Hello,

We supply electric golf trolleys to club shops and hire fleets. Our customers are tired of pushing and want a trolley that runs ahead of them by remote control. We expect to sell 2,000 a year.

It carries one golf bag of 14 kg. Bags are 890 mm or taller and 240 mm across the rim. It should do 5 km/h on grass, also up a 10 degree slope, and turn on the spot. If the power fails on such a slope, it must not run away. With a flat battery, the player must be able to push it home. Please keep 45 mm of ground clearance, and expect rain, mud and wet grass.

Our battery is a 12 V, 22 Ah pack of 188 x 178 x 85 mm that weighs 3 kg. Please plan for 380 W of motor power. Our handset speaks Bluetooth; we supply it.

The trolley has to go into a car boot, so folded it may take up 950 x 750 x 360 mm (length, width, height). It folds without tools. Ready to roll, with the battery, it should weigh 17.1 kg, the same as the trolley it replaces in our range. In use the grip should stand 900 to 1,100 mm above the ground, and it has to take 150 N from a hand in any direction fore and aft.

We aim at £600 ex works without battery and handset. You are a plastics and light metalwork shop, and we know your limits: the tooling money covers only one steel tool for a piece longer than half a metre, and assembly is by hand at a bench.

Could you send us a design?

Regards,
Purchasing

**Design reasoning**

**What the slope and the hand ask for**

My running estimate for the trolley is 20.0 kg. With the bag that makes 34.0 kg, or 334 N. A 10 degree slope takes 334 x sin 10° = 58 N, and soft grass perhaps a tenth of the weight, 33 N. Two driven wheels of 250 mm then need 91 / 2 x 0.125 = 5.7 N·m each.

The hand's 150 N is the hardest load on the structure. The open grip stands 985 mm from the hinge at the mast's foot, which makes 148 N·m there.

**Steering without a steering gear**

A steered front wheel needs an actuator, a pivot and a sensor, and still doesn't turn the trolley on the spot. Two rear wheels with a motor each do both jobs, and the price aim favours them. The front wheels are then fixed and have to slide sideways in a turn.

That settles their tyres. About three fifths of the weight, 200 N, stand on the rear wheels. With a friction of 0.6 on turf they can turn the trolley with 0.6 x 200 x 0.29 = 35 N·m. The front wheels carry 134 N, 459 mm further forward. Rubber tyres there would resist with 0.6 x 134 x 0.459 = 37 N·m, and the trolley would stick. Smooth HDPE, at about 0.25, resists with 15 N·m.

**A worm drive that doesn't hit the ground**

Each side gets a bought 190 W brushed motor, 1 N·m at 1,800 rpm. A two-start worm and a 30-tooth bronze wheel reduce this 15 to 1. At 85 per cent efficiency the wheel gets 1 x 15 x 0.85 = 13 N·m at 120 rpm, which is 5.7 km/h. A one-start worm would hold better on a slope, but with the same 30 teeth it halves the speed to 2.8 km/h.

The motors lie fore and aft with the worm under its wheel. A tilt of 12 degrees lifts the motors' tails, so the belly can rise toward the nose. The controller limits each motor to 30 A, or 19 N·m at the wheel. The worm's thrust is then 19 / 0.031 = 613 N, which a 6201 ball bearing takes both ways.

The half axle is 12 mm. If the gearbox alone carried it, the wheel would hang about 197 mm out. A self-aligning flange unit near the wheel cuts that to about 60 mm. A 300 N bump then gives 18 N·m, or 106 MPa at the unit, and about 130 MPa across the drive pin's hole further out. The bar's yield is 600 MPa. A welded aluminium beam carries both units and ties the two steel hinge cheeks together, so the axles' bending moments bypass the plastic deck.

**Folding into the boot**

A one-piece mast would be 985 mm long. Folded forward from its hinge it would make the trolley about 1,160 mm long, against 950. So there are two links: a support that hinges at the rear and lies forward, and a handle that hinges at the support's top and lies back over it.

Play at these hinges would be felt at the grip. Upright, a sprung 8 mm bar wedges on an 8 degree ramp in the cheeks and presses the support against its stop. It sits 50 mm from the pivot, so the hand's load is 148 / 0.05 / 2 = 1.5 kN at each cheek, or 29 MPa of shear. The handle locks with a wedge-nosed steel bolt in an aluminium sector. The bolt bears about 20 mm from the hinge and the grip is 551 mm from it, so the bolt takes 150 x 0.551 / 0.02 = 4.1 kN.

Metal carries most of the bending. Two aluminium box tubes of 20 x 30 x 1.5 mm form the legs, at 74 N·m / 1,141 mm³ = 65 MPa. Two 3 mm aluminium spars inside the handle see about 112 MPa at their weakest section if the shells take nothing. The plastic covers give the shape.

**Holding the bag**

The bag's foot stands in a scoop under the front carrier, and its top leans between two folding jaws. Elastic cords close round both ends. A square bar slides out under the tail and carries a rounded foot, which lands when the trolley has tipped back 12 degrees.

**One large tool**

The chassis is 713 x 500 mm and gathers battery well, motor saddles, deck and screw bosses, so it gets the large steel tool, in PP-GF30. The shell is also over half a metre wide. Moulded, it would need a second such tool, so shell and battery cover are vacuum formed from ASA-capped sheet and routed. This asks for open shapes with draft and an even skin.

Nearly all the smaller plastic pieces are injection moulded, with draft and thin bosses. Flat metal pieces are laser-cut and tubes sawn, which needs no dies at 2,000 a year. The gear cases are die-cast in A380, since their rooms, bosses and flanges would take long to mill from solid; only seats, faces, holes, grooves and threads are cut.

**Power, leads and loss of power**

A 50 A fuse sits beside the pack. One board holds both motor bridges, the Bluetooth module and a gyro, in a box with a gasket. All leads enter it through five glands; those from the battery and the motors first pass two clips in the chassis. The handle has no controls, so no lead crosses a fold until the grip gets its stop button.

The worm alone doesn't hold the trolley. When power fails, a relay falls back and shorts each motor, which turns it into a brake. With that alone the trolley would creep, so each motor also has a spring-applied brake on its tail, which grips without current. It holds 0.5 N·m, twice the 58 x 0.125 / 2 / 15 = 0.24 N·m that the slope asks for, and adds about 250 g. The lead of the motor's sensor feeds it.

Three changes aren't in the model below yet, and they hold up its release: shorter legs, a stop button on the grip and a parking brake for freed wheels. The strength of the handle's lock, still to be worked out, holds it up too.

**Building and servicing it**

Front axle, stub, bumper and controller go into the chassis first. The complete rear axle, with drives, beam and cheeks, is built on the bench and lowered in. Carrier, shell and battery follow, then the mast as one unit, the wheels, and the cords' hooks. Rear wheels come off by a thumb catch. The axle has a second groove for it 7 mm further out, where the hub clears its drive pin by 2 mm and turns freely.

**Check against the brief**

- Folded size: met, 830 x 660 x 319 mm.
- Mass, 17.1 kg: missed. I estimate 20.0 kg, still to be weighed. The steel cheeks, the welded beam and the metal in the mast are my trade for stiffness, and the motor brakes take 0.5 kg. I see no cheap way to lose 2.9 kg, and the parking brake and the stop button come on top: can you accept that?
- 14 kg bag: to be tested over bumps.
- Bag size: missed for the shortest bag, to be tested for taller ones. I estimate the jaws at 885 mm from the bag's foot, close under the rim of the shortest bag. Those 5 mm are too few over bumps, so the legs must become shorter; how much is to be worked out, as the grip sinks too and the folded head's nose moves back toward the cord anchors. The 240 mm rim rests on the ends of the open jaws, whose eyes stand 206 mm apart; its hold there is to be tested, and longer jaws are the remedy if it slips.
- 5 km/h on 10 degrees: met by calculation, 5.7 km/h with 13 N·m against 5.7, on dry turf: the rear tyres need a friction of at most 91 / 200 = 0.46 against the assumed 0.6, as the slope shifts weight onto them. Wet grass is to be tested, and may call for a coarser tread.
- 12 V and 380 W: met, two motors of 190 W.
- Turning on the spot: to be tested, 35 N·m against 15 with assumed friction.
- Power failure on a slope: to be tested, above all on wet grass. By calculation the motor brakes hold 2 x 0.5 x 15 / 0.125 = 120 N against 58.
- Pushing with a flat battery: met, by the freewheel groove, with 33 N on soft grass and 91 N up the slope.
- Parking on a slope on the way home: missed. Nothing brakes a freed wheel, so the rear wheels need a parking brake worked by foot. Its pedal, its linkage to both wheels and its grip on them have to be worked out. Until then both wheels must go back to their inner groove to park, where the motor brakes hold them.
- Ground clearance: met, 51 mm under the belly.
- Grip height: met, 986 mm at its middle. The shorter legs may take at most 86 mm of that.
- 150 N at the grip: to be tested. The legs and spars have margin, 65 and 112 MPa against yields of about 170 and 240. The lock bolt, its keeper and their seat in the knuckle still have to be worked out for 4.1 kN before release, and the load also passes through the nylon console, knuckle and head, and the plastic deck.
- Battery: met. The well leaves about 2 mm at each end and 8 mm at each side.
- Bluetooth: provided on the board; pairing with your handset is to be tested.
- Rain and mud: to be tested.
- Folding without tools: met. Latch bar, handle slider, jaws and the stub's thumb screw all work by hand.
- One large steel tool and bench assembly: met.
- £600: not costed. Fixed front wheels, the formed shell, laser-cut flats and bought motors serve it. The brakes and the stop button count against it.

The trolley itself has no stop button; the handset and the rocker switch on the shell stop it. The controller must therefore stop both motors when the handset's signal drops for half a second, which is 0.8 m at full speed; its software for this is still to be written and tested. A stop within reach of a walking hand is missed: the grip needs a stop button, at the price of a lead across both folds. The button's place, the lead's way past the two hinges and its entry into the controller's box have to be worked out.

design.py (build123d, millimetres) builds the pieces and their assembly, and ends with product, the parts list, where each made piece names the folder of its shop programs. Its other words: bodies: what moves as one, the first standing still; joins: how the copies of a body hold; joints: a tree, each at 0 in the pose drawn; stops: copies that meet at the end of a range; couples: gears, screws, belts and cables; rolls: how it runs on the floor; springs: their two ends; cables: drawn only; order: each copy with the way it comes from, and how far; show: about six seconds of the product at work; along: threaded on before the wire is fixed; carries: the load of its use; yearly: how many are made in a year; spec: the ratings, loads, sizes and flows of such a product; drives: what moves each axis; tools: tool points with their payload. Part 1 of 5:

FILE: design.py
"""Remote-controlled golf trolley, folded. x points to the tail, z up; the origin lies on the floor under the rear axle."""

import functools
import math
from bisect import bisect
from itertools import accumulate

from build123d import *


def polar(r, angle, about=(0, 0)):
    return about[0] + r * math.cos(math.radians(angle)), about[1] + r * math.sin(math.radians(angle))


def tan(angle):
    return math.tan(math.radians(angle))


# Shop allowances
DRAFT = 0.6  # on ribs and bosses
WALL_DRAFT = 1.5
PRESS = 0.02  # a reamed or bored seat is so much under its pin, sleeve or bearing
SPIGOT_LENGTH, SPIGOT_PLAY = 1.5, 0.1  # two spigots locate each pair of shells
BIG = 900  # reaches past any piece
PILOT = {2.9: 2.2, 3.5: 2.9, 4.2: 3.4, 4.8: 3.95}  # holes that thread-forming screws cut into
CLEAR = {2.9: 3.2, 3.5: 3.9, 4: 4.5, 4.2: 4.6, 4.8: 5.3, 5: 5.5, 6: 6.6}
SIDES = (-1, 1)  # left, right

# Wheelbase
AXLE_Z = 125
REAR_FACE = 330  # half the width over the rear wheels
FRONT_X, FRONT_Z, FRONT_FACE = -459, 67, 172

# Shell and battery cover: one skin, formed from capped sheet. Rows as for hood()
SKIN = [
    (-445, 150, 42, 150, 58, 152, 74, 145, 84, 125, 92),
    (-420, 175, 52, 176, 78, 181, 102, 168, 114, 138, 123),
    (-392, 186, 58, 186, 92, 194, 128, 170, 141, 138, 149),
    (-365, 188, 62, 188, 98, 200, 149, 170, 152, 138, 158),
    (-315, 188, 64, 188, 104, 205, 158, 172, 160, 138, 166),
    (-265, 188, 72, 188, 116, 208, 166, 176, 168, 138, 175),
    (-210, 188, 96, 188, 142, 215, 186, 192, 191, 145, 198),
    (-160, 188, 122, 188, 168, 230, 214, 210, 220, 165, 229),
    (-110, 188, 140, 188, 192, 250, 247, 236, 253, 190, 263),
    (-55, 188, 152, 188, 208, 269, 278, 265, 283, 220, 295),
    (0, 188, 156, 188, 212, 276, 287, 276, 292, 228, 305),
    (50, 188, 152, 188, 206, 268, 279, 264, 285, 218, 298),
    (100, 188, 134, 188, 180, 236, 241, 228, 250, 190, 262),
    (140, 188, 104, 188, 146, 199, 192, 186, 201, 152, 211),
    (175, 170, 80, 170, 118, 172, 154, 158, 163, 128, 170),
    (205, 145, 66, 145, 102, 146, 133, 138, 142, 112, 147),
    (240, 98, 56, 98, 92, 99, 120, 95, 127, 78, 131),
]
SKIN_FOOT, SKIN_WALL, VALLEY = 50, 2.5, 188
COVER_SPAN, SHELL_SPAN = (-445, -195), (-285, 240)  # each piece's share of the rows
SKIN_NOSE, SKIN_TAIL, SKIRT = -423, 226, 88
SEAM_X, SEAM_GAP = -264, 1.6
SEAM = [(SEAM_X, 260), (SEAM_X, 160, 60), (-212, 92, 120)]  # in plan, from the flank to the middle
ARCH = [(-290, SKIRT - 2), (-208, SKIRT - 2, 100), (-92, 228, 130), (-18, 266, 125), (72, 250, 130), (143, 182, 95), (145, 112), (250, 109)]  # side view
ARCH_INSIDE = [(-300, 140), (-170, 170), (-60, 235), (50, 235), (120, 170), (150, 112), (260, 96)]  # in plan: the arch is cut outside this line
COVER_EDGE = [(-250, 84), (-398, 103, 9), (-390, 147, 14), (-432, 175)]  # side view
SLOTS, SLOT_CORNER = (-36, 126, 82, 104), 10.5  # from x, to x, from y, to y: a cheek and a foot plate pass on each side, and the middle stays roofed
SHELL_SCREWS, TAIL_SCREW, TAIL_PILOT = [(-203, s * 34) for s in SIDES], (209, 91), 12
SWITCH_X, SWITCH_HOLE = 124, 20.1
CATCH_AT, CATCH_TILT = (-319, 98), -8  # the oval catch on the cover's flank
CATCH_LENGTH, CATCH_HEIGHT, CATCH_THICK, CATCH_PITCH = 86, 31, 3.5, 71
NIB_DROP, NIB_REACH, NIB_D, NIB_GRIP = 13, 7, 4, 1.8  # the catch's nib under the cover's edge
CATCH_NUT = 2.65

# Chassis: a flat deck with an upstanding wall, and a sump for battery and motors
DECK, DECK_TOP, RIM, CHASSIS_WALL = 90, 93, AXLE_Z, 3
WING_END = 250
DECK_PLAN = [(-500, 112, 16), (-386, 112, 14), (-362, 139, 14), (-262, 154, 30), (-200, 137, 30), (-48, 137, 8), (-44, WING_END, 10),
             (44, WING_END, 10), (48, 128, 8), (110, 128, 10), (124, 106, 10), (213, 106, 16)]
SUMP_PLAN = [(-493, 106, 10), (-216, 106, 8), (-206, 123.5, 8), (-41, 123.5, 6), (-35, 96.5, 4), (52, 96.5, 10), (52, 26, 10), (-172, 26, 10)]
BELLY = [(-510, 115), (-473, 55, 16), (-441, 55, 20), (-412, 68, 30), (-168, 68, 200), (-72, 51, 100), (20, 51, 40), (70, 75)]  # side view
WELL = (-406, -224, 101)
WELL_FLOOR = 71
CARRIER_SCREWS = [(x, s * 70) for x in (-478, -426) for s in SIDES]
CARRIER_SEAT = 112
WING_WINDOW = (-32, 32, 140, 236)  # lets mud and water out
FRONT_AXLE_D = 10
CHEEK_BOLTS = [(x, 112) for x in (-23, 34, 96)]
DECK_SLEEVE, BACKING_WIDTH, BACKING_SHEET = (6.4, 10), 22, 3  # steel sleeves take the bolts' clamp off the deck, and a strip under it spreads their pull
GUIDE_SCREWS = [(x, s * 19) for x in (66, 182) for s in SIDES]
BOX_X, BOX_SEAT, BOX_EAR = 160, 99, 4.5
BOX_SCREWS, BOX_RESTS = [(BOX_X, s * 91) for s in SIDES], [(BOX_X - 60, s * 60) for s in SIDES]
FUSE_AT, FUSE_HOLDER, FUSE_TAB = (-282, 120), (40, 16, 40), (15, 11, 2.5)  # beside the battery; its tab's screw, height and thickness
BUMPER_SCREWS = [(196, s * 70) for s in SIDES]
LOOM_CLIPS, LOOM_SEAT, STRAP = (-100, -20), 104, (25, 1.5)  # x of the loom's clips; the battery strap's width and thickness
DRAINS = [(-459, 0), (-250, 0), (-20, -45), (-20, 45)]

# Front carrier, the scoop that takes the bag's foot, and the cord anchors
CARRIER = [
    (-550, 98, 42, 98, 66, 101, 88, 104, 92, 94, 93),
    (-530, 108, 46, 108, 78, 119, 100, 121, 103, 102, 104),
    (-510, 118, 50, 118, 83, 133, 108, 135, 111, 110, 113),
    (-485, 129, 50, 129, 86, 147, 118, 149, 121, 120, 123),
    (-458, 136, 50, 136, 86, 153, 120, 155, 122, 125, 124),
    (-430, 137, 50, 137, 86, 150, 120, 151, 122, 122, 124),
    (-404, 135, 50, 135, 86, 144, 120, 143, 122, 118, 124),
]
CARRIER_FOOT, CARRIER_WALL = 84, 3.5
CARRIER_EDGE = [(-560, 96), (-532, 96, 20), (-490, 128, 60), (-440, 133, 70), (-395, 106)]  # side view
CARRIER_ENDS = (-545, -408.5)
COVER_POST = -418  # the post that the cover's nose lies on
SCOOP_PLAN = [(-587, 62, 70), (-548, 115, 50), (-470, 115)]
SCOOP_Z, SCOOP_WALL, SCOOP_FLARE, SCOOP_BLEND = 88, 4, 9, 14
SCOOP_EDGE = [(-612, 170), (-538, 113, 14), (-517, 113, 6), (-513, 70)]  # side view
SCOOP_SEAT, SCOOP_SCREW_X = SCOOP_Z + SCOOP_WALL, -536
CARRIER_RIBS = (16, 50, 85)  # from the middle; the scoop's floor bears on their heels
SCOOP_SCREWS = [(SCOOP_SCREW_X, s * y) for y in (CARRIER_RIBS[-1], 65) for s in SIDES]  # in one row ahead of the heels, near the scoop's sides
ANCHOR_AT, ANCHOR_Y, ANCHOR_DEPTH = (-449, 164), 92, 13  # its screw, outer face and thickness
ANCHOR = [(-22.5, -10), (22.5, -10), (22, 9, 6), (-22, 9, 5)]
ANCHOR_EYE, ANCHOR_FIN = (-16, 20, 29, 21), (18, 4)  # x, z, outside and inside diameter; the carrier's fin, half length and thickness
HOOK_AT, UPPER_HOOK_AT, CORD_D = (-571, -150, 106), (-250, 34, 194.1), 7
HOOK_COLLAR, HOOK_THROAT, HOOK_BAR, FERRULE = (14, 14.5, 12), (10.8, 26), (4.3, 7), (9, 8)  # width, length, thickness; its diameter and centre; the bend's section; diameter and length

# Tail bumper. Rows: z, front, rear, half width, corner radius
BUMPER = [(68, 184, 203, 108, 8), (72, 173, 214, 119, 17), (80, 165, 222, 127, 22), (92, 156, 226, 131, 25), (108, 147, 227, 132, 26)]
BUMPER_EDGE, BUMPER_WALL = [(140, 107.5), (235, 106)], 3

# Rear stub, pushed in
STUB, STUB_CORNER, STUB_FROM, STUB_TO, STUB_TRAVEL = 16, 1.5, -30, 226, 104
STUB_Z = DECK - 0.2 - STUB / 2
GUIDE_FROM, GUIDE_TO, GUIDE_SHEET, GUIDE_HALF, GUIDE_PLAY = 46, 194, 1.5, 25, 0.3
STUB_SCREW_X, STUB_FOOT_X, STUB_FOOT_SCREW, STUB_FOOT_Z, STUB_SOLE = 58, 214.5, 219.5, 68, (40, 17)  # the sole's width and length

# Battery: 12 V 22 Ah, lying across
BATTERY = (178, 188, 85)

# Worm drive. Its frame: origin on the axle, z outward, the motor toward -x, the worm under the wheel
DRIVE_Y, DRIVE_TILT = 75, 12
MODULE, STARTS, TEETH, WORM_PITCH_D, CENTRES, BACKLASH = 2, 2, 30, 18, 40, 0.25  # 15 to 1
LEAD_ANGLE = math.degrees(math.asin(STARTS * MODULE / WORM_PITCH_D))
LEAD = math.pi * WORM_PITCH_D * tan(LEAD_ANGLE)
GEAR_D, GEAR_WIDTH, GEAR_WEB, GEAR_RIM, GEAR_HUB, GEAR_PIN_Z = 68, 12, 4, 49, 24, 11.5
WORM_ENDS, WORM_THREAD, WORM_COLLAR, WORM_NECK = (-52.5, 34), 14, (-24, 17), 12.6
WORM_PIN_X, WORM_JOURNAL, SHAFT_D, SHAFT_END = -48.5, 22, 8, -43.5
WORM_SOCKET, WORM_SLOT = (8.3, -42.5), (3.2, -46)  # width and floor: the motor's shaft and its pin float in them, and pass only torque
THRUST_X = -30
WORM_PHASE = 90  # turns its thread into the wheel's gaps
BEARING_6001, BEARING_6201, BEARING_608 = (12, 28, 8, 17.1), (12, 32, 10, 18.4), (8, 22, 7, 12.5)  # bore, outside, width, inner ring's outside
THRUST_CLIP_X = THRUST_X - BEARING_6201[2]
THRUST_SEAT = BEARING_6201[0] + 0.01  # ground to m5
AXLE_D, AXLE_IN, DRIVE_PIN_D, DRIVE_PIN_LENGTH, DRIVE_PIN_FROM_END = 12, -16.5, 4, 24, 45
GROOVES, GROOVE_D, GROOVE_WIDTH = (4.5, 11.5), 9.6, 2.65  # freewheel and drive, from the axle's end
CASE_R, CASE_ROOM, CASE_BACK, CASE_PAD, CASE_FACE, CASE_NOSE = 39, 35.5, 12, 19, -16, 34.5
CASE_SEAT, LID_SEAT, SEAL_D, SEAL_WIDTH, CASE_BOSS = 17, -9.5, 22, 7, 35  # the bearings' inner faces; shaft seal 12 x 22 x 7
THRUST_BOSS, LEAD_IN = 39, 0.6  # round the worm's bearing; the cone at the mouth of each seat
TUNNEL, BUSH_X, BUSH = (31, 24), 23, (8, 12, 10)  # outside and inside; sintered bush
LID_SCREWS = [polar(43.5, a) for a in (35, 145, 205, 335)]  # M4
LID_PLATE, LID_SPIGOT = 3, 3.5
MOUNTS = [polar(48, 128), polar(48, 92), polar(44.5, 0)]  # M5, to the cheek
FLANGE_X, FLANGE_THICK = -56, 7
GASKET_SHEET, GASKET, END_FLOAT = 0.5, 0.4, 0.2  # free and squeezed; the worm wheel's play between its bearings
LID_BOSS = LID_SEAT - END_FLOAT - CASE_FACE + GASKET
MOTOR_D, MOTOR_LENGTH, MOTOR_SPIGOT, MOTOR_EAR = 72, 125, BEARING_6201[1], 6  # 12 V 190 W brushed motor
MOTOR_BRAKE = (48, 28)  # the spring-applied brake on its tail: diameter and length
MOTOR_SCREWS = [polar(42, a) for a in (90, 210, 330)]  # three M5 round the spigot
FLANGE = [(*polar(r, a), corner) for a, r, corner in zip(range(30, 390, 60), (39, 51) * 3, (30, 7) * 3)]  # round the motor's face and its ears
BRACE_X, BRACE_Z, BRACE_HALF, BRACE_WALL = (-152, -134), 112, 52, 3
MOTOR_TAPE, TAPE_FOAM, TAPE_SQUEEZED = (-108, -58), 2, 1.4  # foam round the can, so that saddles and brace carry it without aligning it

# Axle beam: a welded tube behind the drives. It ties the two cheeks together, and its end plates carry the half axles next to the wheels
BEAM_AT, BEAM, BEAM_WALL, BEAM_HALF, BEAM_SHEET = (62.5, 138.5), 25, 1.5, 223, 5
BEAM_BOLTS = [(86, 116), (86, 157)]  # M6, to a cheek
BEAM_LUG = [(60, 121, 3), (79, 108, 6), (94, 108, 7), (94, 165, 7), (79, 165, 6), (60, 156, 3)]  # side view
BEAM_END = [(-33, 136, 8), (-33, 114, 8), (-14, 105, 12), (18, 105, 12), (35, 115, 8), (37, 125, 3), (49, 125, 3), (51, 121, 3), (80, 121, 3), (80, 156, 3), (44, 156, 20), (12, 140, 4), (-12, 140, 4)]  # side view
BEAM_END_SLOT, BEAM_END_HOLE = 15, 8  # the axle passes; the unit is shifted onto the axle's line before its bolts are tightened
UNIT_PITCH, UNIT_HOLE, UNIT_FLANGE, UNIT_HOUSING, UNIT_COLLAR = 48, 7, (63, 38, 5.5), (33, 11.5), (18, 16.5)  # self-aligning flange bearing KFL001: length or diameter, and height
UNIT_Y = BEAM_HALF + BEAM_SHEET

# Rear wheel. Its frame: z outward from its face; one spoke points down
TYRE_R, TYRE_BORE, TYRE_CROWN, TREAD_DEPTH, TREAD_COUNT = AXLE_Z, 117, 1.2, 2.8, 24
TYRE_STRETCH = 0.988  # the tyre's bore is moulded under its rim
WHEEL_WIDTH, WHEEL_LIP, WHEEL_BORE, WHEEL_BACK = 70, 119, 113, -42
WHEEL_BEAD, TYRE_KEYS, TYRE_KEY_HALF = (118.1, -67), (-60, -30, 0, 30, 60), 3  # the bead that keeps the tyre on; the keys that drive it
SPOKES, SPOKE_WALL, WHEEL_STEP = 5, 3.2, WHEEL_BORE + 0.9
REAR_SPOKE = [(14, 7, 12.5, -22), (116, 11, 19, -1.5)]  # radius, half width of the face and of the base, height of the face
INLAY, INLAY_THICK = [(25, 3.2), (107, 6.2)], 1.5  # radius and half width
HUB_R, HUB_FACE, HUB_POCKET, HUB_FLOOR, HUB_END = 20, -21, 17, -36, -71.5
AXLE_END = -23.5  # behind the wheel's face
AXLE_TIP = REAR_FACE + AXLE_END - DRIVE_Y
DRIVE_BUSH, DRIVE_BUSH_HEAD, DRIVE_BUSH_BORE = (15, -39.5), (25, -64), AXLE_D + 0.05  # diameter and outer end of its knurled shank and of its head
DRIVE_SLOT = (DRIVE_PIN_D + 0.3, AXLE_END - DRIVE_PIN_FROM_END + DRIVE_PIN_D / 2 + 0.5)  # width and floor
CATCH_UPRIGHT, CATCH_THUMB = (12.5, 15), (24, 4)
CATCH_PLATE, CATCH_HALF, CATCH_TRAVEL, CATCH_TAIL = 2, 8.5, 1.5, -9.5
CAP_R, CAP_THICK, CAP_LEG = 18.5, 2, (11.4, 12.9, 3)  # the leg's inside, outside and half width
CATCH_SPRING = dict(wire=0.45, outer=4.5, active_coils=4, free_length=9.5, fitted_length=7.3)

# Front wheel
FRONT_WIDTH, FRONT_RIM, FRONT_LIP, FRONT_BORE, FRONT_BACK = 44, 53, 55, 49.5, -26
FRONT_BEAD, FRONT_CRUSH, FRONT_FLOAT = (53.5, -41), 0.04, 0.2  # as at the rear; how far the bearings crush their ribs; the wheel's play on its axle
FRONT_SPOKE = [(10, 6, 9, -8), (52, 7.5, 11.5, -1.5)]
FRONT_TYRE_WALL, FRONT_TYRE_RIBS = 2.8, 15
CAP_FINGER = (19.5, 4.6, 1.8)  # the cap has a finger on each spoke: reach, width and thickness
FRONT_HUB_R, FRONT_HUB, FRONT_BEARINGS = 14.5, (-7, -40), (-23, -40)  # the bearings' inner faces
FRONT_SHOULDER, FRONT_CLIP = FRONT_FACE + FRONT_BEARINGS[1], FRONT_FACE + FRONT_BEARINGS[0] + BEARING_608[2] + FRONT_FLOAT
FRONT_AXLE_CLIP = 105.7  # beside the sump's wall

# Support hinge: two steel cheeks on the deck, two foot plates on the legs, and a sprung bar that locks in the cheeks' notches
PIVOT, PIVOT_D, SUPPORT_OPENS = (57, 168), 10, 90
CHEEK_Y, CHEEK_SHEET, CHEEK_FOOT, CHEEK_ENDS = DRIVE_Y + CASE_PAD, 2.5, 122, (-32, 104)
CHEEK_WINDOW = (polar(30, 100, PIVOT), 28)  # it saves weight
QUADRANT_R, LATCH_ANGLE, LATCH_R, LATCH_D, LATCH_TRAVEL, LATCH_PLAY = 56, 145, 50, 8, 11, 0.4
LATCH_RAMP, LATCH_RESERVE = 8, 3  # upright, the bar wedges on a ramp that locks itself, and can sink so much further as the lock wears
LATCH_SPRING_Y, END_THREAD = 40, 14
LATCH_GUIDE = (5, 50)  # dowels that run in the cross tie and carry the springs
LATCH_SPRING = dict(wire=0.7, outer=7.5, active_coils=10, free_length=34, fitted_length=26)
PLATE_Y, PLATE_SHEET = 90, 3
PIVOT_HALF, LATCH_HALF = CHEEK_Y + CHEEK_SHEET, CHEEK_Y + CHEEK_SHEET + 2
FOOT_PLATE = [(61, 146.5, 15), (78.5, 172, 15), (6, 232, 60), (-52, 254, 40), (-108, 268, 6), (-116, 250, 4), (-150, 247, 8), (-150, 225, 8), (-58, 215, 60), (-2, 189, 60)]  # side view
COVER_STAY = (-104, 259)  # the upper of the two screws on the plate
TIE_R, TIE_D = 86, 12  # the heads of its two screws are the support's stop
TIE, PIVOT_SEAT = polar(TIE_R, LATCH_ANGLE, PIVOT), PIVOT_D + 0.03

# Legs: a tube in two covers. Rows: x, lower edge, upper edge
TUBE, TUBE_Y, TUBE_START, TUBE_RISE, TUBE_LENGTH = (20, 30, 1.5), 80, (-50, 230), 4.2, 372
TUBE_TAIL, TUBE_CORNER, TUBE_HOLE = 7, 1, 6.5  # the head's screws cross the tube at a slant
PLATE_BOLTS, LEG_SCREWS = (14, 88), (118, 200, 280)  # along the tube
PLATE_SPACER, LEG_SPACER = (5.3, 10), (4.3, 8)  # bore and outside of the sleeves that keep the screws from crushing the tube
LEG = [(-425, 224, 286), (-390, 222, 291), (-364, 222, 291), (-320, 219, 283), (-280, 214, 276), (-220, 208, 270), (-160, 204, 269), (-117, 201, 269), (-70, 201, 267), (-30, 201, 262)]
LEG_Y, LEG_BULGE, LEG_WALL = 82, 22, 2.5
LEG_BAND, LEG_BAND_WIDTH = [(-430, 256), (-339, 252), (-220, 241), (-101, 231), (-60, 228)], 9
LEG_NOSE = [(-352, 300), (-385, 288, 30), (-413, 261), (-419, 260), (-420, 250), (-410, 249), (-392, 229, 30), (-372, 215)]  # side view
LEG_TAIL = [(-120, 280), (-103, 234, 14), (-74, 227), (-72, 219), (-52, 195)]
LINER_ENDS = (-343, -112)

# Head. Its frame: origin on the handle's hinge, tilted. Rows: x, half width, bottom, parting, top, how far the band stands proud
HINGE, HINGE_D, HINGE_HALF, HEAD_TILT, HANDLE_OPENS = (-436, 272), 10, 59, 20, 130
HEAD = [(-156, 68, -99, -78, -52, 0.2), (-130, 73, -84, -61, -33, 0.2), (-105, 79, -72, -45, -15, 0.2), (-75, 86, -60, -30, 3, 0.4), (-45, 93, -54, -22, 15, 1.4),
        (-15, 97, -53, -19, 19, 1.4), (15, 98, -59, -22, 17, 1.4), (45, 98, -70, -34, 8, 1.4), (76, 98, -83, -47, -7, 1.4)]
HEAD_WALL, HEAD_REAR, HEAD_FULL, BAND = 3, 68, (3, 3.8), 3.5  # the fullness of its top and bottom
HEAD_END, HEAD_END_TILT = (-132, -62), 36  # in the head's frame
HEAD_WINDOW = [(-50, 38.5, 6), (23, 38.5), (29, 54), (60, 65), (90, 68)]
HEAD_CHANNEL, CHANNEL_DEPTH = [(-94, 24, 10), (-45, 33)], 4  # a sunk strip runs from the window toward the pad
HEAD_SCREWS, HEAD_TUBE_SCREWS, HEAD_JAW_SCREWS = [(-62, 56)], [(22, TUBE_Y), (54, TUBE_Y)], [(-106, 38)]
PIN_PLATE, PIN_PLATE_Y, PIN_PLATE_Z, PIN_PLATE_THICK, PIN_PLATE_PITCH = (-22, 22, 9), 51, 14, 3, 28
SECTOR_R, SECTOR_HALF, SECTOR_NOTCH, TENON = 24, 21, 17, (-18, 12, -42)  # the tenon's two faces and its end, in the head's frame
TENON_ROOT, TENON_TAPER, SOCKET_MOUTH = -24, 3, -27  # a screw draws the tapered tenon tight into its socket
TENON_SCREW = (sum(TENON[:2]) / 2, TENON[2] - HEAD_WALL)
SECTOR_BORE, KNUCKLE_BORE = HINGE_D + 0.03, HINGE_D + 0.1
STOP_ANGLE = 56  # of the knuckle's roof edge, which lands on the sector
JAW_PIVOT, JAW_SHEET, JAW_HEIGHT, JAW_LENGTH, JAW_OPENS = (15, 58), 4, 14, 100, 120
JAW_EYE, JAW_EYE_RING = (0, 10 - JAW_LENGTH), (20, 13, 6)  # outside, inside and height: the top cord is looped through one and hooks into the other
JAW_EAR, JAW_HEEL, JAW_FLOOR = 11, 19, 3  # the plate's ear; half the angle of a jaw's heel; under its screw
PAD_HALF = 30
PAD = [(-46, 15), (-46, 27, 2), (-36, 31, 14), (4, 30, 40), (30, 25, 8), (33, 17.2, 1.5), (0, 17.2), (0, 15)]  # in the jaws' frame
PAD_SCREWS, PAD_SEAT = [(-32, s * 21) for s in SIDES], 28
PAD_BOSS, PAD_PILOT = (7, 16.5), 17  # diameter and end of the boss under each screw; its hole's depth

# Handle. Rows: x, half width, bottom, parting, top
HANDLE = [(-345, 70, 279, 296, 316.5), (-280, 73, 277, 295, 319), (-220, 75, 274, 292, 319), (-160, 76, 267, 287, 316), (-99, 76, 258, 279, 309), (-39, 76, 249, 269, 296), (45, 75, 236, 255, 278)]
HANDLE_WALL, HANDLE_END, PRONG, HANDLE_SEAM = 2.5, 20, 38, (-168, 170)  # the seam to the knuckle is an arc in plan: centre and radius
DISH, DISH_Z, ISLAND, ISLAND_Z = (-294, 44), 309, (-252, 23), 315.5
CONSOLE_FROM, CONSOLE_HALF, CONSOLE_CORNER = -162, 51, 12
HANDLE_BOLTS, BOLT_WELL = [(-312, -46), (-322, 0), (-312, 46)], 314
TONGUE_SCREWS, HANDLE_SCREWS = [(-270, s * 38) for s in SIDES], [(x, s * 61) for x in (-207, -140, -65, 4) for s in SIDES]
KNUCKLE = [(-462, 277, 37), (-440, 292, 37), (-408, 307.5, 37), (-390, 314, 50), (-355, 316, 64), (-316, 317, 72)]  # x, top, half width
KNUCKLE_FOOT, KNUCKLE_WALL, LUG_R, LUG_GAP = 244, 3.5, 20, 21.6
KNUCKLE_EDGE = [(-412, 254, 30), (-394, 262, 20), (-356, 266, 20), (-340, 281, 10), (-300, 283)]  # side view
KNUCKLE_SCOOP, KNUCKLE_BAND = ((-410, 69, 337), 45), (-356, 299.5, 1)  # centre and radius of the hollow in each shoulder; front, top and height of the band that runs on from the handle
TRAY_SIDE, TRAY_TOP = CONSOLE_HALF - 0.6, 315  # the console's side wall, which leans out by its draft below that height
TONGUE = (-215, TRAY_SIDE + 10 * tan(DRAFT), 285, TRAY_TOP - 10)  # end, half width, bottom, top
SPAR = [(-308, 285.5, 3), (-200, 285.5, 40), (-157, 290.7, 5), (0, 265.8, 3), (0, 283, 3), (-92, 297.6, 30), (-160, 310.3, 30), (-308, 310.3, 3)]  # side view
SPAR_SHEET, SPAR_BOLTS = 3, [(-298, 293.5), (-226, 293.5), (-76, 287), (-10, 276)]  # two in the tongue, two in the console
BOLT_THICK, BOLT_TRAVEL, BOLT_HALF, BOLT_END, BOLT_SEAT = 5, 8.5, 26, -349.5, -368
BOLT_BEVEL, BOLT_NOSE, BOLT_RESERVE = 10, 10, 2.5  # the wedge under its nose: angle and length; how much further it can go in as the lock wears
BOLT_PLAY = (0.05, 0.25)  # over and under it in its channel
BOLT_SPRING = dict(wire=0.6, outer=5, active_coils=18, free_length=35, fitted_length=27)
BOLT_STOP, SPRING_NIB = BOLT_END + BOLT_TRAVEL, 3.5  # the spring's seat; a nib reaches so far over the spring's end, and keeps it down on the keeper
KEEPER_SCREWS, KEEPER_SHEET = [(-393.5, s * 31.6) for s in SIDES], 4
KEEPER_Z = HINGE[1] - BOLT_THICK / 2 - BOLT_PLAY[1] - KEEPER_SHEET
KEEPER_BOLTS, KEEPER_WELL = [(-362, s * 33.5) for s in SIDES], 309.5
SLIDER, SLIDER_SCREWS = (-392.5, -378, -354.5, 19.5), [(-366, s * 10) for s in SIDES]  # thumb pad's front, the cup's front and rear, half width
SLIDER_TOP, SLIDER_WALL, SLIDER_FLOOR = 313, 2.3, 3.5
LID_HINGE, LID_SLOPE, LID_LENGTH, LID_HALF, LID_OPENS = (-90, 300.5), 12.3, 138, 47, 113
BALL_POCKET, TEE_HOLES = (-157, -114, 45, 292), [(-104, y) for y in (-36, -18, 0, 18, 36)]
FLANGE_LINE = ((-162, 288), (21, 259))  # the console's flange between the handle's shells
YOKE = [(14, 281.5, 75), (48, 274, 74), (75, 267, 72), (100, 257, 70), (116, 251, 70), (136, 241, 70)]  # x, top, half width
YOKE_EDGE = [(21, 240), (62, 231, 40), (100, 226, 10), (120, 205, 4), (131, 236)]  # side view
YOKE_CREASE = [(PRONG + 1, 257), (70, 248.5), (97, 238)]  # the band runs on as a line to the grip's pad
HAND_HOLE = (52, 55)  # from x, half width
GRIP_AT, GRIP_D, GRIP_BORE, GRIP_BAR_D = (114, 235), 27, 15.6, 16
LID_BED, LID_THICK, CONSOLE_WALL = 4.5, 2.5, 3  # over the lid's pivots
GRIP_PAD = YOKE[-1][2] + 0.4
GRIP_BAR_HALF = YOKE[-1][2] - 4.2

# Controller: a board in a closed box on the tail deck. Its frame: the middle of the board's underside
BOARD, BOARD_Z = (66, 152, 1.6), 108
BOARD_HOLES = [(x, s * y) for x, y in ((-26.5, 51.5), (26.5, 69.5)) for s in SIDES]
BOX_ROOM, BOX_WALL, BOX_RIM, BOX_SKIRT = (-67, 34, -78, 78), 2, 19.5, 3.5  # the plugs lie inside too, ahead of the board
BOX_COLUMNS = [(x, s * 49.5) for x in (BOX_ROOM[0] - 6, BOX_ROOM[1] + 6) for s in SIDES]  # the lid's screws stand outside the gasket
BOX_FOAM, BOX_SQUEEZED, BOX_FOAM_WIDTH = 3, 2, 5
BOX_LID_Z, GLAND_Z = BOX_RIM + BOX_SQUEEZED, 6.5
POWER_PORTS, SENSOR_PORTS, SWITCH_PORT = (0, -66, 66), (-39.6, -26.4), 33  # battery, left and right motor; along the front edge
TWIN_GLANDS, SINGLE_GLANDS = (POWER_PORTS[0], sum(SENSOR_PORTS) / 2), (*POWER_PORTS[1:], SWITCH_PORT)
POWER_PLUG, SENSOR_PLUG, SWITCH_PLUG = (15.5, 8.2, 16, 8), (12.4, 6.1, 7, 5), (7.4, 6.1, 7, 5)  # XT60 and JST XH: the socket's width, height, length and depth
MOUTH = -BOARD[0] / 2 - 2.5  # of the sockets
POWER_PINS, POWER_PITCH, POWER_PIN_HOLE = MOUTH + 16.4, 7.2, 2.7  # XT60PW
BATTERY_X, BATTERY_PORT_AT = (WELL[0] + WELL[1]) / 2, (-57, 66)  # its socket is in its right side, where a hand has room

# Standard parts
TAPPING = {2.9: (5.5, 2.4), 3.5: (6.6, 2.9), 4.2: (8, 3.5), 4.8: (9.1, 4)}  # head's diameter and height
BUTTON, CAP_HEAD = {4: (7.6, 2.2, 2.5), 5: (9.5, 2.75, 3), 6: (10.5, 3.3, 4)}, {4: (7, 4, 3), 5: (8.5, 5, 4), 6: (10, 6, 5)}  # ISO 7380 and 4762, with the key
LOCK_NUT = {4: (7, 3.2, 5), 5: (8, 4.7, 6.2), 6: (10, 5.2, 7)}
DISC_SPRING, DISC_TRAVEL = (5.2, 10, 0.4, 0.7), 0.2  # DIN 2093 B: bore, outside, thickness, free height; how far it is pressed
E_CLIP = {8: (16, 1)}  # DIN 6799
CIRCLIP = {8: (7.6, 0.9, 0.8, 1.5, 3.2), 12: (11.5, 1.1, 1, 1.8, 3.3)}  # DIN 471: its groove's diameter and width; thickness, width of its back, height of its lugs
BORE_CLIP = (33.7, 1.3, 1.2, 3.2, 5.4)  # DIN 472 32, likewise
FLANGE_NUT = (8, 5, 11.8)  # DIN 6923 M5: across flats, height, flange
MOTOR_LEAD = 6.8  # a sheathed twin lead of 2.5 mm2, thin-wall cores to ISO 6722
P_CLIP = (15, 12, 1.4, 15.5, 21.5)  # loop, width, thickness; from the loop's middle to the screw and to the legs' end
TUBE_PLUG = (4, 13, 1.6)  # head, depth, wall
GLAND, GLAND_THREAD, GLAND_NUT, GLAND_PITCH = {12: (15, 21, 18), 16: (19, 23, 22)}, 7, 5, 5.2  # across flats, height, its nut across flats; two leads lie so far apart in it
ROCKER = (20, 23, 2, 14, 16.6, 10)  # panel hole, bezel, lip, depth, rocker's diameter and tilt


# ---------------------------------------------------------------- features


def outline(corners):
    """A face in XY through corners (x, y) or (x, y, radius)."""
    turns = []
    for before, here, after in zip(corners[-1:] + corners[:-1], corners, corners[1:] + corners[:1]):
        p = Vector(*here[:2])
        if len(here) < 3 or not here[2]:
            turns.append((p,))
            continue
        a, b = ((Vector(*q[:2]) - p).normalized() for q in (before, after))
        half = math.acos(a.dot(b)) / 2
        reach = here[2] / math.tan(half)
        turns.append((p + a * reach, p + (a + b).normalized() * (here[2] / math.sin(half) - here[2]), p + b * reach))
    edges = []
    for turn, following in zip(turns, turns[1:] + turns[:1]):
        if len(turn) > 1:
            edges.append(Edge.make_three_point_arc(*turn))
        if (following[0] - turn[-1]).length > 1e-6:
            edges.append(Edge.make_line(turn[-1], following[0]))
    return Face(Wire(edges))


def inset(corners, by):
    """The same corners with every side moved inward; radii follow."""
    sense = math.copysign(1, sum(a[0] * b[1] - a[1] * b[0] for a, b in zip(corners, corners[1:] + corners[:1])))
    out = []
    for before, here, after in zip(corners[-1:] + corners[:-1], corners, corners[1:] + corners[:1]):
        p = Vector(*here[:2])
        a, b = (p - Vector(*before[:2])).normalized(), (Vector(*after[:2]) - p).normalized()
        q = p + Vector(-a.Y - b.Y, a.X + b.X) * (sense * by / (1 + a.dot(b)))
        radius = max(here[2] - by * math.copysign(1, sense * a.cross(b).Z), 0.3) if len(here) > 2 and here[2] else 0
        out.append((q.X, q.Y, radius))
    return out


def both_sides(half):
    """Corners on the +y side, and their mirror images."""
    return half + [(p[0], -p[1], *p[2:]) for p in half[::-1] if p[1]]


def rectangle(x0, x1, y0, y1, r=0):
    return [(x0, y0, r), (x1, y0, r), (x1, y1, r), (x0, y1, r)]


def prism(corners, z0, z1, draft=0):
    """An outline that has its sizes at z0 and narrows toward z1 (or widens, if the draft is negative)."""
    face = Pos(0, 0, z0) * outline(corners)
    if not draft:
        return Solid.extrude(face, (0, 0, z1 - z0))
    far = Pos(0, 0, z1) * outline(inset(corners, abs(z1 - z0) * tan(draft)))
    return Solid.make_loft([face.outer_wire(), far.outer_wire()], ruled=True)


def across(corners, y0=-BIG / 2, y1=BIG / 2):
    """A side view, corners (x, z), drawn through from y0 to y1."""
    return Solid.extrude(Plane.XZ.offset(-y0) * outline(corners), (0, y1 - y0, 0))


def block(x0, x1, y0, y1, z0, z1, r=0, draft=0):
    return prism(rectangle(x0, x1, y0, y1, r), z0, z1, draft)


def rib(x0, x1, y0, y1, tip, root, r=0):
    """A wall with its sizes at the tip, growing toward its root."""
    return block(x0, x1, y0, y1, tip, root, r, -DRAFT)


def peg(x, y, z0, z1, d, draft=0):
    """A round of diameter d at z0 that narrows toward z1."""
    base, height = Plane((x, y, z0), z_dir=(0, 0, z1 - z0)), abs(z1 - z0)
    return Solid.make_cone(d / 2, d / 2 - height * tan(draft), height, base) if draft else Solid.make_cylinder(d / 2, height, base)


def cored(x, y, mouth, end, d):
    """A deep hole, tapered for its core pin."""
    return peg(x, y, mouth, end, d + 0.15, DRAFT)


def boss(x, y, tip, root, d, bore=0):
    """A screw boss, cored for its whole length."""
    post = peg(x, y, tip, root, d, -DRAFT)
    return post.cut(cored(x, y, tip, root, bore)) if bore else post


def spigot(x, y, level, screw, play=0):
    """A cone under a boss of an upper shell, which finds the lower one; with play, its socket there."""
    return peg(x, y, level + 0.5, level - SPIGOT_LENGTH - play, screw + 2.6 + 2 * play, 8)


def rod(a, b, d):
    way = Vector(b) - Vector(a)
    return Solid.make_cylinder(d / 2, way.length, Plane(a, z_dir=way))


def turned(corners):
    """A half section, corners (r, z), turned about z."""
    return Solid.revolve(Plane.XZ * outline(corners), 360, Axis.Z)


def ring_of(shape, count, start=0):
    return [shape.rotate(Axis.Z, start + 360 * k / count) for k in range(count)]


def pair(shape):
    """A feature and its mirror image across y = 0."""
    return [shape, shape.mirror(Plane.XZ)]


def cut(*tools):
    add([solid for tool in tools for solid in (tool if isinstance(tool, list) else tool.solids())], mode=Mode.SUBTRACT)


def keep(tool):
    add(tool, mode=Mode.INTERSECT)


def facing(at, way, x=None):
    """The place of a standard part whose +z points along way."""
    return Location(Plane(at, x_dir=x, z_dir=way))


# ---------------------------------------------------------------- sculpted bodies


def through(rows, places):
    """Rows at the given places (first column), on smooth curves that pass through the given rows and never overshoot them."""
    rates = [[(v - u) / (b[0] - a[0]) for u, v in zip(a, b)] for a, b in zip(rows, rows[1:])]
    slopes = [rates[0], *([2 * p * q / (p + q) if p * q > 0 else 0 for p, q in zip(a, b)] for a, b in zip(rates, rates[1:])), rates[-1]]
    out = []
    for x in places:
        k = max([0] + [i for i in range(len(rows) - 1) if rows[i][0] <= x])
        h = rows[k + 1][0] - rows[k][0]
        t = (x - rows[k][0]) / h
        out.append([(1 + 2 * t) * (1 - t) ** 2 * a + t * (1 - t) ** 2 * h * p + t * t * (3 - 2 * t) * b + t * t * (t - 1) * h * q
                    for a, b, p, q in zip(rows[k], rows[k + 1], slopes[k], slopes[k + 1])])
    return out


def stations(rows, step, span=None):
    x0, x1 = span or (rows[0][0], rows[-1][0])
    count = round((x1 - x0) / step)
    return through(rows, [x0 + (x1 - x0) * k / count for k in range(count + 1)])


def sunk(grid, wall):
    """A net of points, moved square to its surface by wall. Its four edges keep to their planes."""
    if not wall:
        return grid
    curve = lambda points: Edge.make_spline(list(points), parameters=list(range(len(points)))).geom_adaptor()
    sections, lines = [curve(line) for line in grid], [curve(line) for line in zip(*grid)]
    out = []
    for i, line in enumerate(grid):
        out.append([])
        for j, p in enumerate(line):
            normal = Vector(sections[i].DN(j, 1)).cross(Vector(lines[j].DN(i, 1))).normalized()
            way = Vector(normal.X * (0 < i < len(grid) - 1 and 0 < j < len(line) - 1), normal.Y, normal.Z * (0 < j < len(line) - 1))
            out[-1].append(p + way * (wall / way.dot(normal)))
    return out


def arch(row, foot):
    """Points on one section of a hood: a smooth curve inside the row's corners, from the left foot over the crown to the right."""
    x, crown, y1, z1, y2, z2, y3, z3, y4, z4, y5 = row
    half = [(y1 * 0.6, crown), (y1, z1), (y2, z2), (y3, z3), (y4, z4), (y5, foot)]
    poles = [Vector(x, -y, z) for y, z in half[::-1]] + [Vector(x, 0, crown)] + [Vector(x, y, z) for y, z in half]
    poles = [poles[0] * 2 - poles[1], *poles, poles[-1] * 2 - poles[-2]]
    spots = [(k, t) for k in range(len(poles) - 3) for t in (0, 0.5)] + [(len(poles) - 4, 1)]
    return [(poles[k] * (1 - t) ** 3 + poles[k + 1] * (3 * t**3 - 6 * t * t + 4) + poles[k + 2] * (3 * t * (1 + t - t * t) + 1) + poles[k + 3] * t**3) / 6 for k, t in spots]


def hood(rows, foot, wall=0, step=14, span=None):
    """A solid along x, flat at z = foot. Rows: x, crown height, four corners (y, z) outward, half width at the foot. With wall: the room inside."""
    lines = sunk([arch(row, foot) for row in stations(rows, step, span)], wall)
    return Solid.make_loft([Wire([Edge.make_spline(line, parameters=list(range(len(line)))), Edge.make_line(line[-1], line[0])]) for line in lines])


def vault(x, y0, y1, base, high, n):
    """Evenly spaced points on half an oval of fullness n, which leans in from its base for draft."""
    half, lean = (y1 - y0) / 2, tan(2) * (high - base)
    turns = [k * math.pi / 200 for k in range(201)]
    rise = [abs(math.sin(t)) ** (2 / n) if 0 < k < 200 else 0 for k, t in enumerate(turns)]
    fine = [Vector(x, y0 + half - (half - lean * r) * math.copysign(abs(math.cos(t)) ** (2 / n), math.cos(t)), base + (high - base) * r) for t, r in zip(turns, rise)]
    run = [0, *accumulate(math.hypot((b.Y - a.Y) / half, (b.Z - a.Z) / (high - base)) for a, b in zip(fine, fine[1:]))]
    spots = [(bisect(run, s := run[-1] * k / 16) - 1, s) for k in range(1, 16)]
    return [fine[0], *(fine[i] + (fine[i + 1] - fine[i]) * ((s - run[i]) / (run[i + 1] - run[i])) for i, s in spots), fine[-1]]


def dome(rows, side=1, wall=0, past=0, band=0, step=14):
    """Half of a hollow link along x, above (1) or below (-1) its parting line. Rows: x, y0, y1, parting height, crown height, fullness,
    and how far a band along the parting stands proud. With wall: the room inside, which reaches past the parting."""
    rows = [(x, y0, y1, side * mid, side * high, n, proud) for x, y0, y1, mid, high, n, proud in stations(rows, step)]
    wires = []
    for (_, _, _, mid, _, _, proud), line in zip(rows, sunk([vault(x, y0, y1, mid + band, high, n) for x, y0, y1, mid, high, n, _ in rows], wall)):
        line = [p + (0, 0, 0.4 * (wall != 0 and p in (line[0], line[-1]))) for p in line]
        ways = [Vector(0, tan(2), way).normalized() * (line[1] - line[0]).length for way in (1, -1)]
        steps = [(proud, band - 0.6), (proud + 0.1, 0)] if band and not wall else [((band + past) * tan(WALL_DRAFT) * (past < 5), -past)] if band + past else []
        rim = [line[-1], *(Vector(line[-1].X, line[-1].Y + out, mid + up) for out, up in steps), *(Vector(line[0].X, line[0].Y - out, mid + up) for out, up in steps[::-1]), line[0]]
        wires.append(Wire([Edge.make_spline(line, ways, parameters=list(range(len(line))), scale=False), *(Edge.make_line(a, b) for a, b in zip(rim, rim[1:]))]))
    solid = Solid.make_loft(wires)
    return solid if side > 0 else solid.mirror(Plane.XY)


def skin_at(solid, start, way):
    """Where a line from start first meets a body, and the body's normal there."""
    return min(solid.find_intersection_points(Axis(start, way)), key=lambda hit: (hit[0] - Vector(start)).length)


# ---------------------------------------------------------------- shell, cover and catch


@functools.cache
def skin(span, wall=0):
    return hood(SKIN, SKIN_FOOT, wall, span=span)


def below(edge, low=30):
    """All that lies under a line of the side view."""
    return edge + [(edge[-1][0], low), (edge[0][0], low)]


def ahead_of_seam(shift=0):
    return prism(inset(both_sides([(-BIG, SEAM[0][1]), *SEAM]), -shift), 0, BIG)


@functools.cache
def shell_screws():
    """Two in the valley, and two square to the tail's slope."""
    x, y = TAIL_SCREW
    return [*[Pos(a, b, VALLEY) for a, b in SHELL_SCREWS], *[facing(*skin_at(skin(SHELL_SPAN), (x, s * y, BIG), (0, 0, -1))) for s in SIDES]]


def make_shell():
    with BuildPart() as arches:
        add(across(below(ARCH)))
        cut(prism(both_sides(ARCH_INSIDE), 0, BIG))
    with BuildPart() as shell:
        add(skin(SHELL_SPAN))
        cut(skin(SHELL_SPAN, SKIN_WALL))
        keep(block(SHELL_SPAN[0] + 9, SKIN_TAIL, -BIG, BIG, SKIRT, BIG))
        cut(*arches.solids())
        cut(ahead_of_seam())
        cut(*pair(block(*SLOTS, VALLEY - 20, VALLEY + 30, SLOT_CORNER)))
        with Locations(*shell_screws()):
            Cylinder(CLEAR[4.2] / 2, 20, mode=Mode.SUBTRACT)
        with Locations((SWITCH_X, 0, VALLEY)):
            Cylinder(SWITCH_HOLE / 2, 20, mode=Mode.SUBTRACT)
    return shell.part


@functools.cache
def catch_seat(side):
    """The plane of an oval catch, through the two spots where its screws pierce the cover's flank."""
    (a, normal), (b, _) = (skin_at(skin(COVER_SPAN), (x, side * BIG, z), (0, -side, 0)) for x, z in (polar(k * CATCH_PITCH / 2, CATCH_TILT, CATCH_AT) for k in (side, -side)))
    along = (b - a).normalized()
    return Plane((a + b) / 2, x_dir=along, z_dir=normal - along * normal.dot(along))


def catch_screws(side):
    return [catch_seat(side).location * Pos(k * CATCH_PITCH / 2, 0) for k in SIDES]


def make_battery_cover():
    with BuildPart() as cover:
        add(skin(COVER_SPAN))
        cut(skin(COVER_SPAN, SKIN_WALL))
        keep(block(SKIN_NOSE, 0, -BIG, BIG, SKIRT + 0.3, BIG))
        keep(ahead_of_seam(-SEAM_GAP))
        cut(*pair(across(below(COVER_EDGE), 55, BIG)))
        with Locations(*catch_screws(-1), *catch_screws(1)):
            Cylinder(CLEAR[4] / 2, 12, mode=Mode.SUBTRACT)
    return cover.part


def make_cover_catch():
    """z points out of the flank. Two finger openings; its nib snaps under the deck."""
    opening = [(-27, 7, 3.5), (-2, 12.6, 40), (24, 8.5, 12), (32, 2, 1), (14, 4, 20), (-8, 3, 20)]
    with BuildPart() as catch:
        with BuildSketch(Plane.XY.offset(0.8)):
            Ellipse(CATCH_LENGTH / 2, CATCH_HEIGHT / 2)
        extrude(amount=CATCH_THICK - 0.8)
        fillet(catch.edges().group_by(Axis.Z)[-1], 1.2)
        cut(*ring_of(prism(opening, 0, CATCH_THICK + 1, -WALL_DRAFT), 2))
        add([peg(k * CATCH_PITCH / 2, 0, 0.15, 1, 7) for k in SIDES])
        add(peg(0, -NIB_DROP, -NIB_REACH, 2, NIB_D, -DRAFT))
        with Locations(*[(k * CATCH_PITCH / 2, 0, CATCH_THICK) for k in SIDES]):
            Hole(CLEAR[4] / 2)
    return catch.part


# ---------------------------------------------------------------- chassis


@functools.cache
def sump(wall=0):
    """The sump under the deck, or with wall the room in it."""
    plan = inset(both_sides(SUMP_PLAN), wall + (DECK_TOP + 1 - DECK) * -tan(WALL_DRAFT))
    side = inset(BELLY + [(BELLY[-1][0], 200), (BELLY[0][0], 200)], wall)
    with BuildPart() as part:
        add(prism(plan, DECK_TOP + 1 if wall else DECK_TOP - 1, 40, WALL_DRAFT))
        keep(across(side))
    return part.part


def towers(wall=0):
    """Hollow posts that are cored from below, or with wall the cores."""
    top, low, (tail_x, tail_y) = VALLEY - SKIN_WALL - wall, 40, TAIL_SCREW
    posts = [prism(inset(rectangle(x - 18, x + 9.5, y - 9.5, y + 9.5, 9), wall), top, low, -DRAFT) for x, y in SHELL_SCREWS]
    posts += [peg(x, y, CARRIER_SEAT - wall, low, 19 - 2 * wall, -DRAFT) for x, y in CARRIER_SCREWS]
    roof = shell_screws()[-1] * block(-BIG, BIG, -BIG, BIG, -SKIN_WALL - 2 * wall, -BIG) if wall else skin(SHELL_SPAN, SKIN_WALL + 0.1)
    return posts + pair(prism(inset(rectangle(tail_x - 17, tail_x + 2, tail_y - 6.5, tail_y + 6.5, 4.5), wall), 160, low, -DRAFT) & roof)


def chassis_pins():
    """Holes for thread-forming screws, cored from above."""
    return [*[cored(x, y, VALLEY - SKIN_WALL, VALLEY - 18, PILOT[4.2]) for x, y in SHELL_SCREWS], *[cored(x, y, LOOM_SEAT, DECK, PILOT[4.8]) for x, y in GUIDE_SCREWS],
            *[cored(x, y, BOX_SEAT, DECK, PILOT[4.2]) for x, y in BOX_SCREWS]]

def chassis_moulding():
    plan, x0, x1, half = both_sides(DECK_PLAN), *WELL
    with BuildPart() as tray:
        add(prism(plan, DECK, DECK_TOP))
        add(prism(inset(plan, 0.2), DECK_TOP, RIM - 1, DRAFT).cut(prism(inset(plan, 3.5), DECK_TOP, RIM, -DRAFT)))
        cut(across([(-520, 107), (-404, 107), (-394, RIM + 5), (-520, RIM + 5)]))  # low under the carrier
        add(sump())
    with BuildPart() as chassis:
        add(tray.part)
        cut(sump(CHASSIS_WALL))
        inside = towers()
        inside += [rib(x0 - 3, x0 - 0.6, -half - 3, half + 3, DECK_TOP - 0.5, 50), rib(x1 + 0.6, x1 + 3, -half - 3, half + 3, DECK_TOP - 0.5, 50)]  # the battery well's ends
        for x in BRACE_X:  # motor saddles, and bosses for the braces
            inside += pair(rib(x - 1.2, x + 1.2, 28, 121.5, DECK_TOP - 0.5, 50).cut(motor_room(1)))
        inside += [boss(x, s * DRIVE_Y + k * BRACE_HALF, BRACE_Z, DECK + 1, 8.6, PILOT[4.2]) for x in BRACE_X for s in SIDES for k in SIDES]
        inside += [boss(x, y, BOX_SEAT if x > BOX_X else LOOM_SEAT - 1, DECK + 1, 9) for x, y in GUIDE_SCREWS] + [boss(x, y, BOX_SEAT, DECK + 1, 9) for x, y in BOX_SCREWS]
        inside += [rib(x - 1.2, x + 1.2, y - 8, y + 8, BOX_SEAT, DECK + 1) for x, y in BOX_RESTS] + [boss(FUSE_AT[0], FUSE_AT[1] + FUSE_TAB[0], DECK_TOP + FUSE_TAB[1], DECK + 1, 9, PILOT[4.2])]
        inside += [boss(x, P_CLIP[3], LOOM_SEAT, DECK + 1, 9.6, PILOT[4.8]) for x in LOOM_CLIPS]
        add([b for f in inside for b in (f & chassis_room()).solids()])
        x, y, z = (catch_seat(1).location * Pos(0, -NIB_DROP, -NIB_REACH)).position  # a tongue with a lip for each catch
        add(pair(block(x - 5, x + 5, 143, y + NIB_GRIP, DECK, DECK_TOP)) + pair(rib(x - 4.9, x + 4.9, y + NIB_GRIP - 2.6, y + NIB_GRIP - 0.05, z + NIB_D / 2 + 0.05, DECK)))
        tip = y + NIB_GRIP - 0.1  # a ramp leads the nib over the tongue
        add(pair(Solid.extrude(Plane.YZ.offset(x - 4) * outline([(tip, DECK_TOP), (tip - 3, DECK_TOP + 6), (tip - 4, DECK_TOP + 6), (tip - 4.2, DECK_TOP)]), (8, 0, 0)) & rib(x - 3.9, x + 3.9, 140, 170, DECK_TOP + 6, DECK_TOP)))
        cut(*towers(CHASSIS_WALL))
        add([boss(x, y, VALLEY - 17, VALLEY - SKIN_WALL - 1, 8) for x, y in SHELL_SCREWS])
        cut(*chassis_pins(),
            *[peg(x, y, CARRIER_SEAT + 1, CARRIER_SEAT - 4, CLEAR[4.8]) for x, y in CARRIER_SCREWS],
            *[peg(x, s * y, DECK - 1, DECK_TOP + 1, DECK_SLEEVE[1] - 4 * PRESS) for x, y in CHEEK_BOLTS for s in SIDES],
            *pair(block(*WING_WINDOW, DECK - 1, DECK_TOP + 1, 12)),
            *[peg(x, y, DECK - 1, DECK_TOP + 1, CLEAR[4.2]) for x, y in BUMPER_SCREWS],
            *[peg(x, y, 40, WELL_FLOOR + 1, 6) for x, y in DRAINS],
            *pair(block(BATTERY_X - STRAP[0] / 2 - 1, BATTERY_X + STRAP[0] / 2 + 1, BATTERY[1] / 2 - 0.1, half, WELL_FLOOR + 1, 60, 0, -DRAFT)))
        cut(*pair(rod((0, WING_END - 5, AXLE_Z), (0, WING_END + 1, AXLE_Z), AXLE_D + 4)))
        cut(*pair(rod((FRONT_X, 95, FRONT_Z), (FRONT_X, 112, FRONT_Z), FRONT_AXLE_D + 0.2)))
    return chassis.part


def make_chassis():
    """The tail screws stand at a slant, so their holes are drilled."""
    with BuildPart() as chassis:
        add(chassis_moulding())
        cut(*[at * peg(0, 0, 0, -TAIL_PILOT, PILOT[4.2]) for at in shell_screws()[2:]])
    return chassis.part


@functools.cache
def chassis_room():
    """All that lies above the middle of the chassis's floor."""
    return block(-BIG, BIG, -BIG, BIG, DECK, BIG).fuse(sump(CHASSIS_WALL / 2))


# ---------------------------------------------------------------- nose and tail


@functools.cache
def carrier_body(wall=0):
    return hood(CARRIER, CARRIER_FOOT, wall, step=10)


def carrier_trim():
    """What is cut from the carrier's ends and skirts."""
    x0, x1 = CARRIER_ENDS
    return [*pair(across(below(CARRIER_EDGE), 84, BIG)), across([(x0, 80), (x0 + 1.3, 190), (-600, 190), (-600, 80)]), across([(x1 + 1, 90), (x1 - 0.5, 190), (-380, 190), (-380, 90)])]


@functools.cache
def buffer_seat():
    """The slanted top of the post; a rubber buffer lies between it and the cover."""
    at, normal = skin_at(skin(COVER_SPAN, SKIN_WALL), (COVER_POST - 1, 0, BIG), (0, 0, -1))
    return Plane(at - normal * 3.15, x_dir=(0, 1, 0), z_dir=normal).location


def cover_post(wall=0):
    x, _, z = buffer_seat().position
    return peg(x, 0, z + 9, 125, 12 - 2 * wall, -DRAFT).cut(buffer_seat() * block(-30, 30, -30, 30, -wall, 30))


def make_front_carrier():
    (fin_x, fin_z), (half, thick) = ANCHOR_AT, ANCHOR_FIN
    fin_y = ANCHOR_Y - 5
    with BuildPart() as carrier:
        add(carrier_body())
        add(pair(block(fin_x - half, fin_x + half, fin_y - thick, fin_y, fin_z + 5, 135, 0, -DRAFT)))
        add([wall for k in SIDES for wall in pair(rib(fin_x + k * 5.4 - 1.1, fin_x + k * 5.4 + 1.1, fin_y - thick - 3.5, fin_y - 1, fin_z + 4.9, 135))])  # they hold the anchor's nut
        add(cover_post())
        cut(carrier_body(CARRIER_WALL))
        cut(*carrier_trim())
        cut(cover_post(3))
        inside = [boss(x, y, CARRIER_SEAT, 160, 10, PILOT[4.8]) for x, y in CARRIER_SCREWS] + [boss(x, y, SCOOP_SEAT, 160, 10, PILOT[4.8]) for x, y in SCOOP_SCREWS]
        over_chassis = across(below([(-512, SCOOP_SEAT), (-500, 110), (-400, 112)]))
        inside += [wall for y in CARRIER_RIBS for wall in pair(rib(SCOOP_SCREW_X + 3, -414, y - 1.5, y + 1.5, SCOOP_SEAT, 160).cut(over_chassis))]
        add([s for f in inside for s in (f & carrier_body(CARRIER_WALL / 2)).solids()])
        cut(*pair(rod((fin_x, fin_y - thick - 2, fin_z), (fin_x, fin_y + 2, fin_z), CLEAR[5])))
    return carrier.part


@functools.cache
def scoop_body(wall=0):
    with BuildPart() as bowl:
        add(prism(inset(both_sides(SCOOP_PLAN), wall * (1 - tan(SCOOP_FLARE))), SCOOP_Z + wall, 180 + wall, -SCOOP_FLARE))
        fillet([e for e in bowl.edges().group_by(Axis.Z)[0] if e.center().X < SCOOP_PLAN[-1][0] - 9], SCOOP_BLEND - wall)
    return bowl.part


def scoop_trim():
    return across(SCOOP_EDGE + [(-400, 70), (-400, 200), (-612, 200)])


def make_bag_scoop():
    with BuildPart() as scoop:
        add(scoop_body())
        cut(scoop_body(SCOOP_WALL))
        gussets = [rib(-610, -550, y - 1.3, y + 1.3, 135, SCOOP_Z) & across([(-610, 140), (-575, 100), (-552, 95), (-552, 80), (-610, 80)]) for y in (-45, -15, 15, 45)]
        add([s for g in gussets for s in (g & scoop_body(SCOOP_WALL / 2)).solids()])
        cut(scoop_trim())
        cut(*[peg(x, y, SCOOP_Z - 1, SCOOP_Z + SCOOP_WALL + 1, CLEAR[4.8]) for x, y in SCOOP_SCREWS])
    return scoop.part


def anchor_hollows():
    """The seat for the carrier's fin, and the eye."""
    x, y, _, inside = ANCHOR_EYE
    return [block(-ANCHOR_FIN[0] - 0.5, ANCHOR_FIN[0] + 0.5, -20, 5.4, -5, -ANCHOR_DEPTH - 1, 0, -DRAFT), peg(x, y, 1, -ANCHOR_DEPTH - 1, inside, -WALL_DRAFT),
            block(-16, 16, -20, 3, -3.2, -6).cut(peg(0, 0, 0, -7, 15))]


def make_cord_anchor_left():
    """z points outward from its face. It sits over a fin of the carrier; the cord's loop goes through its eye."""
    x, y, outside, _ = ANCHOR_EYE
    with BuildPart() as anchor:
        add(prism(ANCHOR, -ANCHOR_DEPTH, 0, WALL_DRAFT))
        fillet(anchor.edges().group_by(Axis.Z)[-1], 1.5)
        add(peg(x, y, -ANCHOR_DEPTH, -2, outside, WALL_DRAFT))
        cut(*anchor_hollows())
        with Locations((0, 0, 0)):
            CounterBoreHole(CLEAR[5] / 2, 5.5, 2)
    return anchor.part


def make_cord_anchor_right():
    with BuildPart() as anchor:
        add(make_cord_anchor_left())
        mirror(about=Plane.YZ, mode=Mode.REPLACE)
    return anchor.part


def ferrule_window():
    """The cord comes in from above; its crimped ferrule bears on this window's roof."""
    return rectangle(-FERRULE[0] / 2 - 0.1, FERRULE[0] / 2 + 0.1, -3.3 - FERRULE[1], -3, 0.5)


def make_cord_hook():
    """It hangs down -y from the origin. Its mouth takes the other hook's bend, or a jaw's eye."""
    (wide, long, thick), (throat, centre), (bar, bar_thick) = HOOK_COLLAR, HOOK_THROAT, HOOK_BAR
    r, outer = throat / 2, throat / 2 + bar
    bend = [(-wide / 2, -6), (-outer, -13, 10), (-outer, -centre - outer, outer - 0.1), (outer - 0.5, -centre - outer, outer - 0.6), (outer - 0.5, 2 - centre, 1.5), (r, 2 - centre, 1.5), (r, -centre - r, r - 0.1),
            (-r, -centre - r, r - 0.1), (-r, -6)]
    with BuildPart() as hook:
        for side in SIDES:
            add([prism([(-wide / 2, 0, 2), (-wide / 2, -long, 2), (wide / 2, -long, 4), (wide / 2, 0, 2)], 0, side * thick / 2, WALL_DRAFT), prism(bend, 0, side * bar_thick / 2, WALL_DRAFT)])
        cut(*[prism(ferrule_window(), 0, side * thick, -DRAFT) for side in SIDES], rod((0, 1, 0), (0, -4, 0), CORD_D + 0.4))
    return hook.part


@functools.cache
def bumper_body(wall=0):
    rows = stations(BUMPER, 4)
    with BuildPart() as bowl:
        for k, (z, x0, x1, half, r) in enumerate(rows):
            with BuildSketch(Plane.XY.offset(z + wall * (1 - k / len(rows)) ** 3)):
                add(outline(inset(rectangle(x0, x1, -half, half, r), wall * min(1, 0.6 + k / 5))))
        loft()
    return bowl.part


def bumper_trim():
    """The bumper's upper edge, and its notches for the deck and the stub."""
    return [across(BUMPER_EDGE + [(235, 130), (140, 130)]), prism(inset(both_sides(DECK_PLAN[-4:]), -0.5), DECK, 130, -WALL_DRAFT), block(130, 240, -GUIDE_HALF - 2, GUIDE_HALF + 2, 71.5, 130, 0, -WALL_DRAFT)]


def make_tail_bumper():
    with BuildPart() as bumper:
        add(bumper_body())
        cut(bumper_body(BUMPER_WALL))
        cut(*bumper_trim())
        add([boss(x, y, DECK, BUMPER[0][0] + 2, 8.6, PILOT[4.2]) for x, y in BUMPER_SCREWS])
    return bumper.part


def make_stub_bar():
    with BuildPart() as bar:
        with BuildSketch(Plane.YZ.offset(STUB_FROM)):
            RectangleRounded(STUB, STUB, STUB_CORNER)
        extrude(amount=STUB_TO - STUB_FROM)
        with Locations((STUB_SCREW_X, 0, STUB / 2), Location((STUB_FOOT_SCREW, 0, 0), (90, 0, 0))):
            Hole(2.5)  # M5, for the clamp screw and the foot's screw
    return bar.part
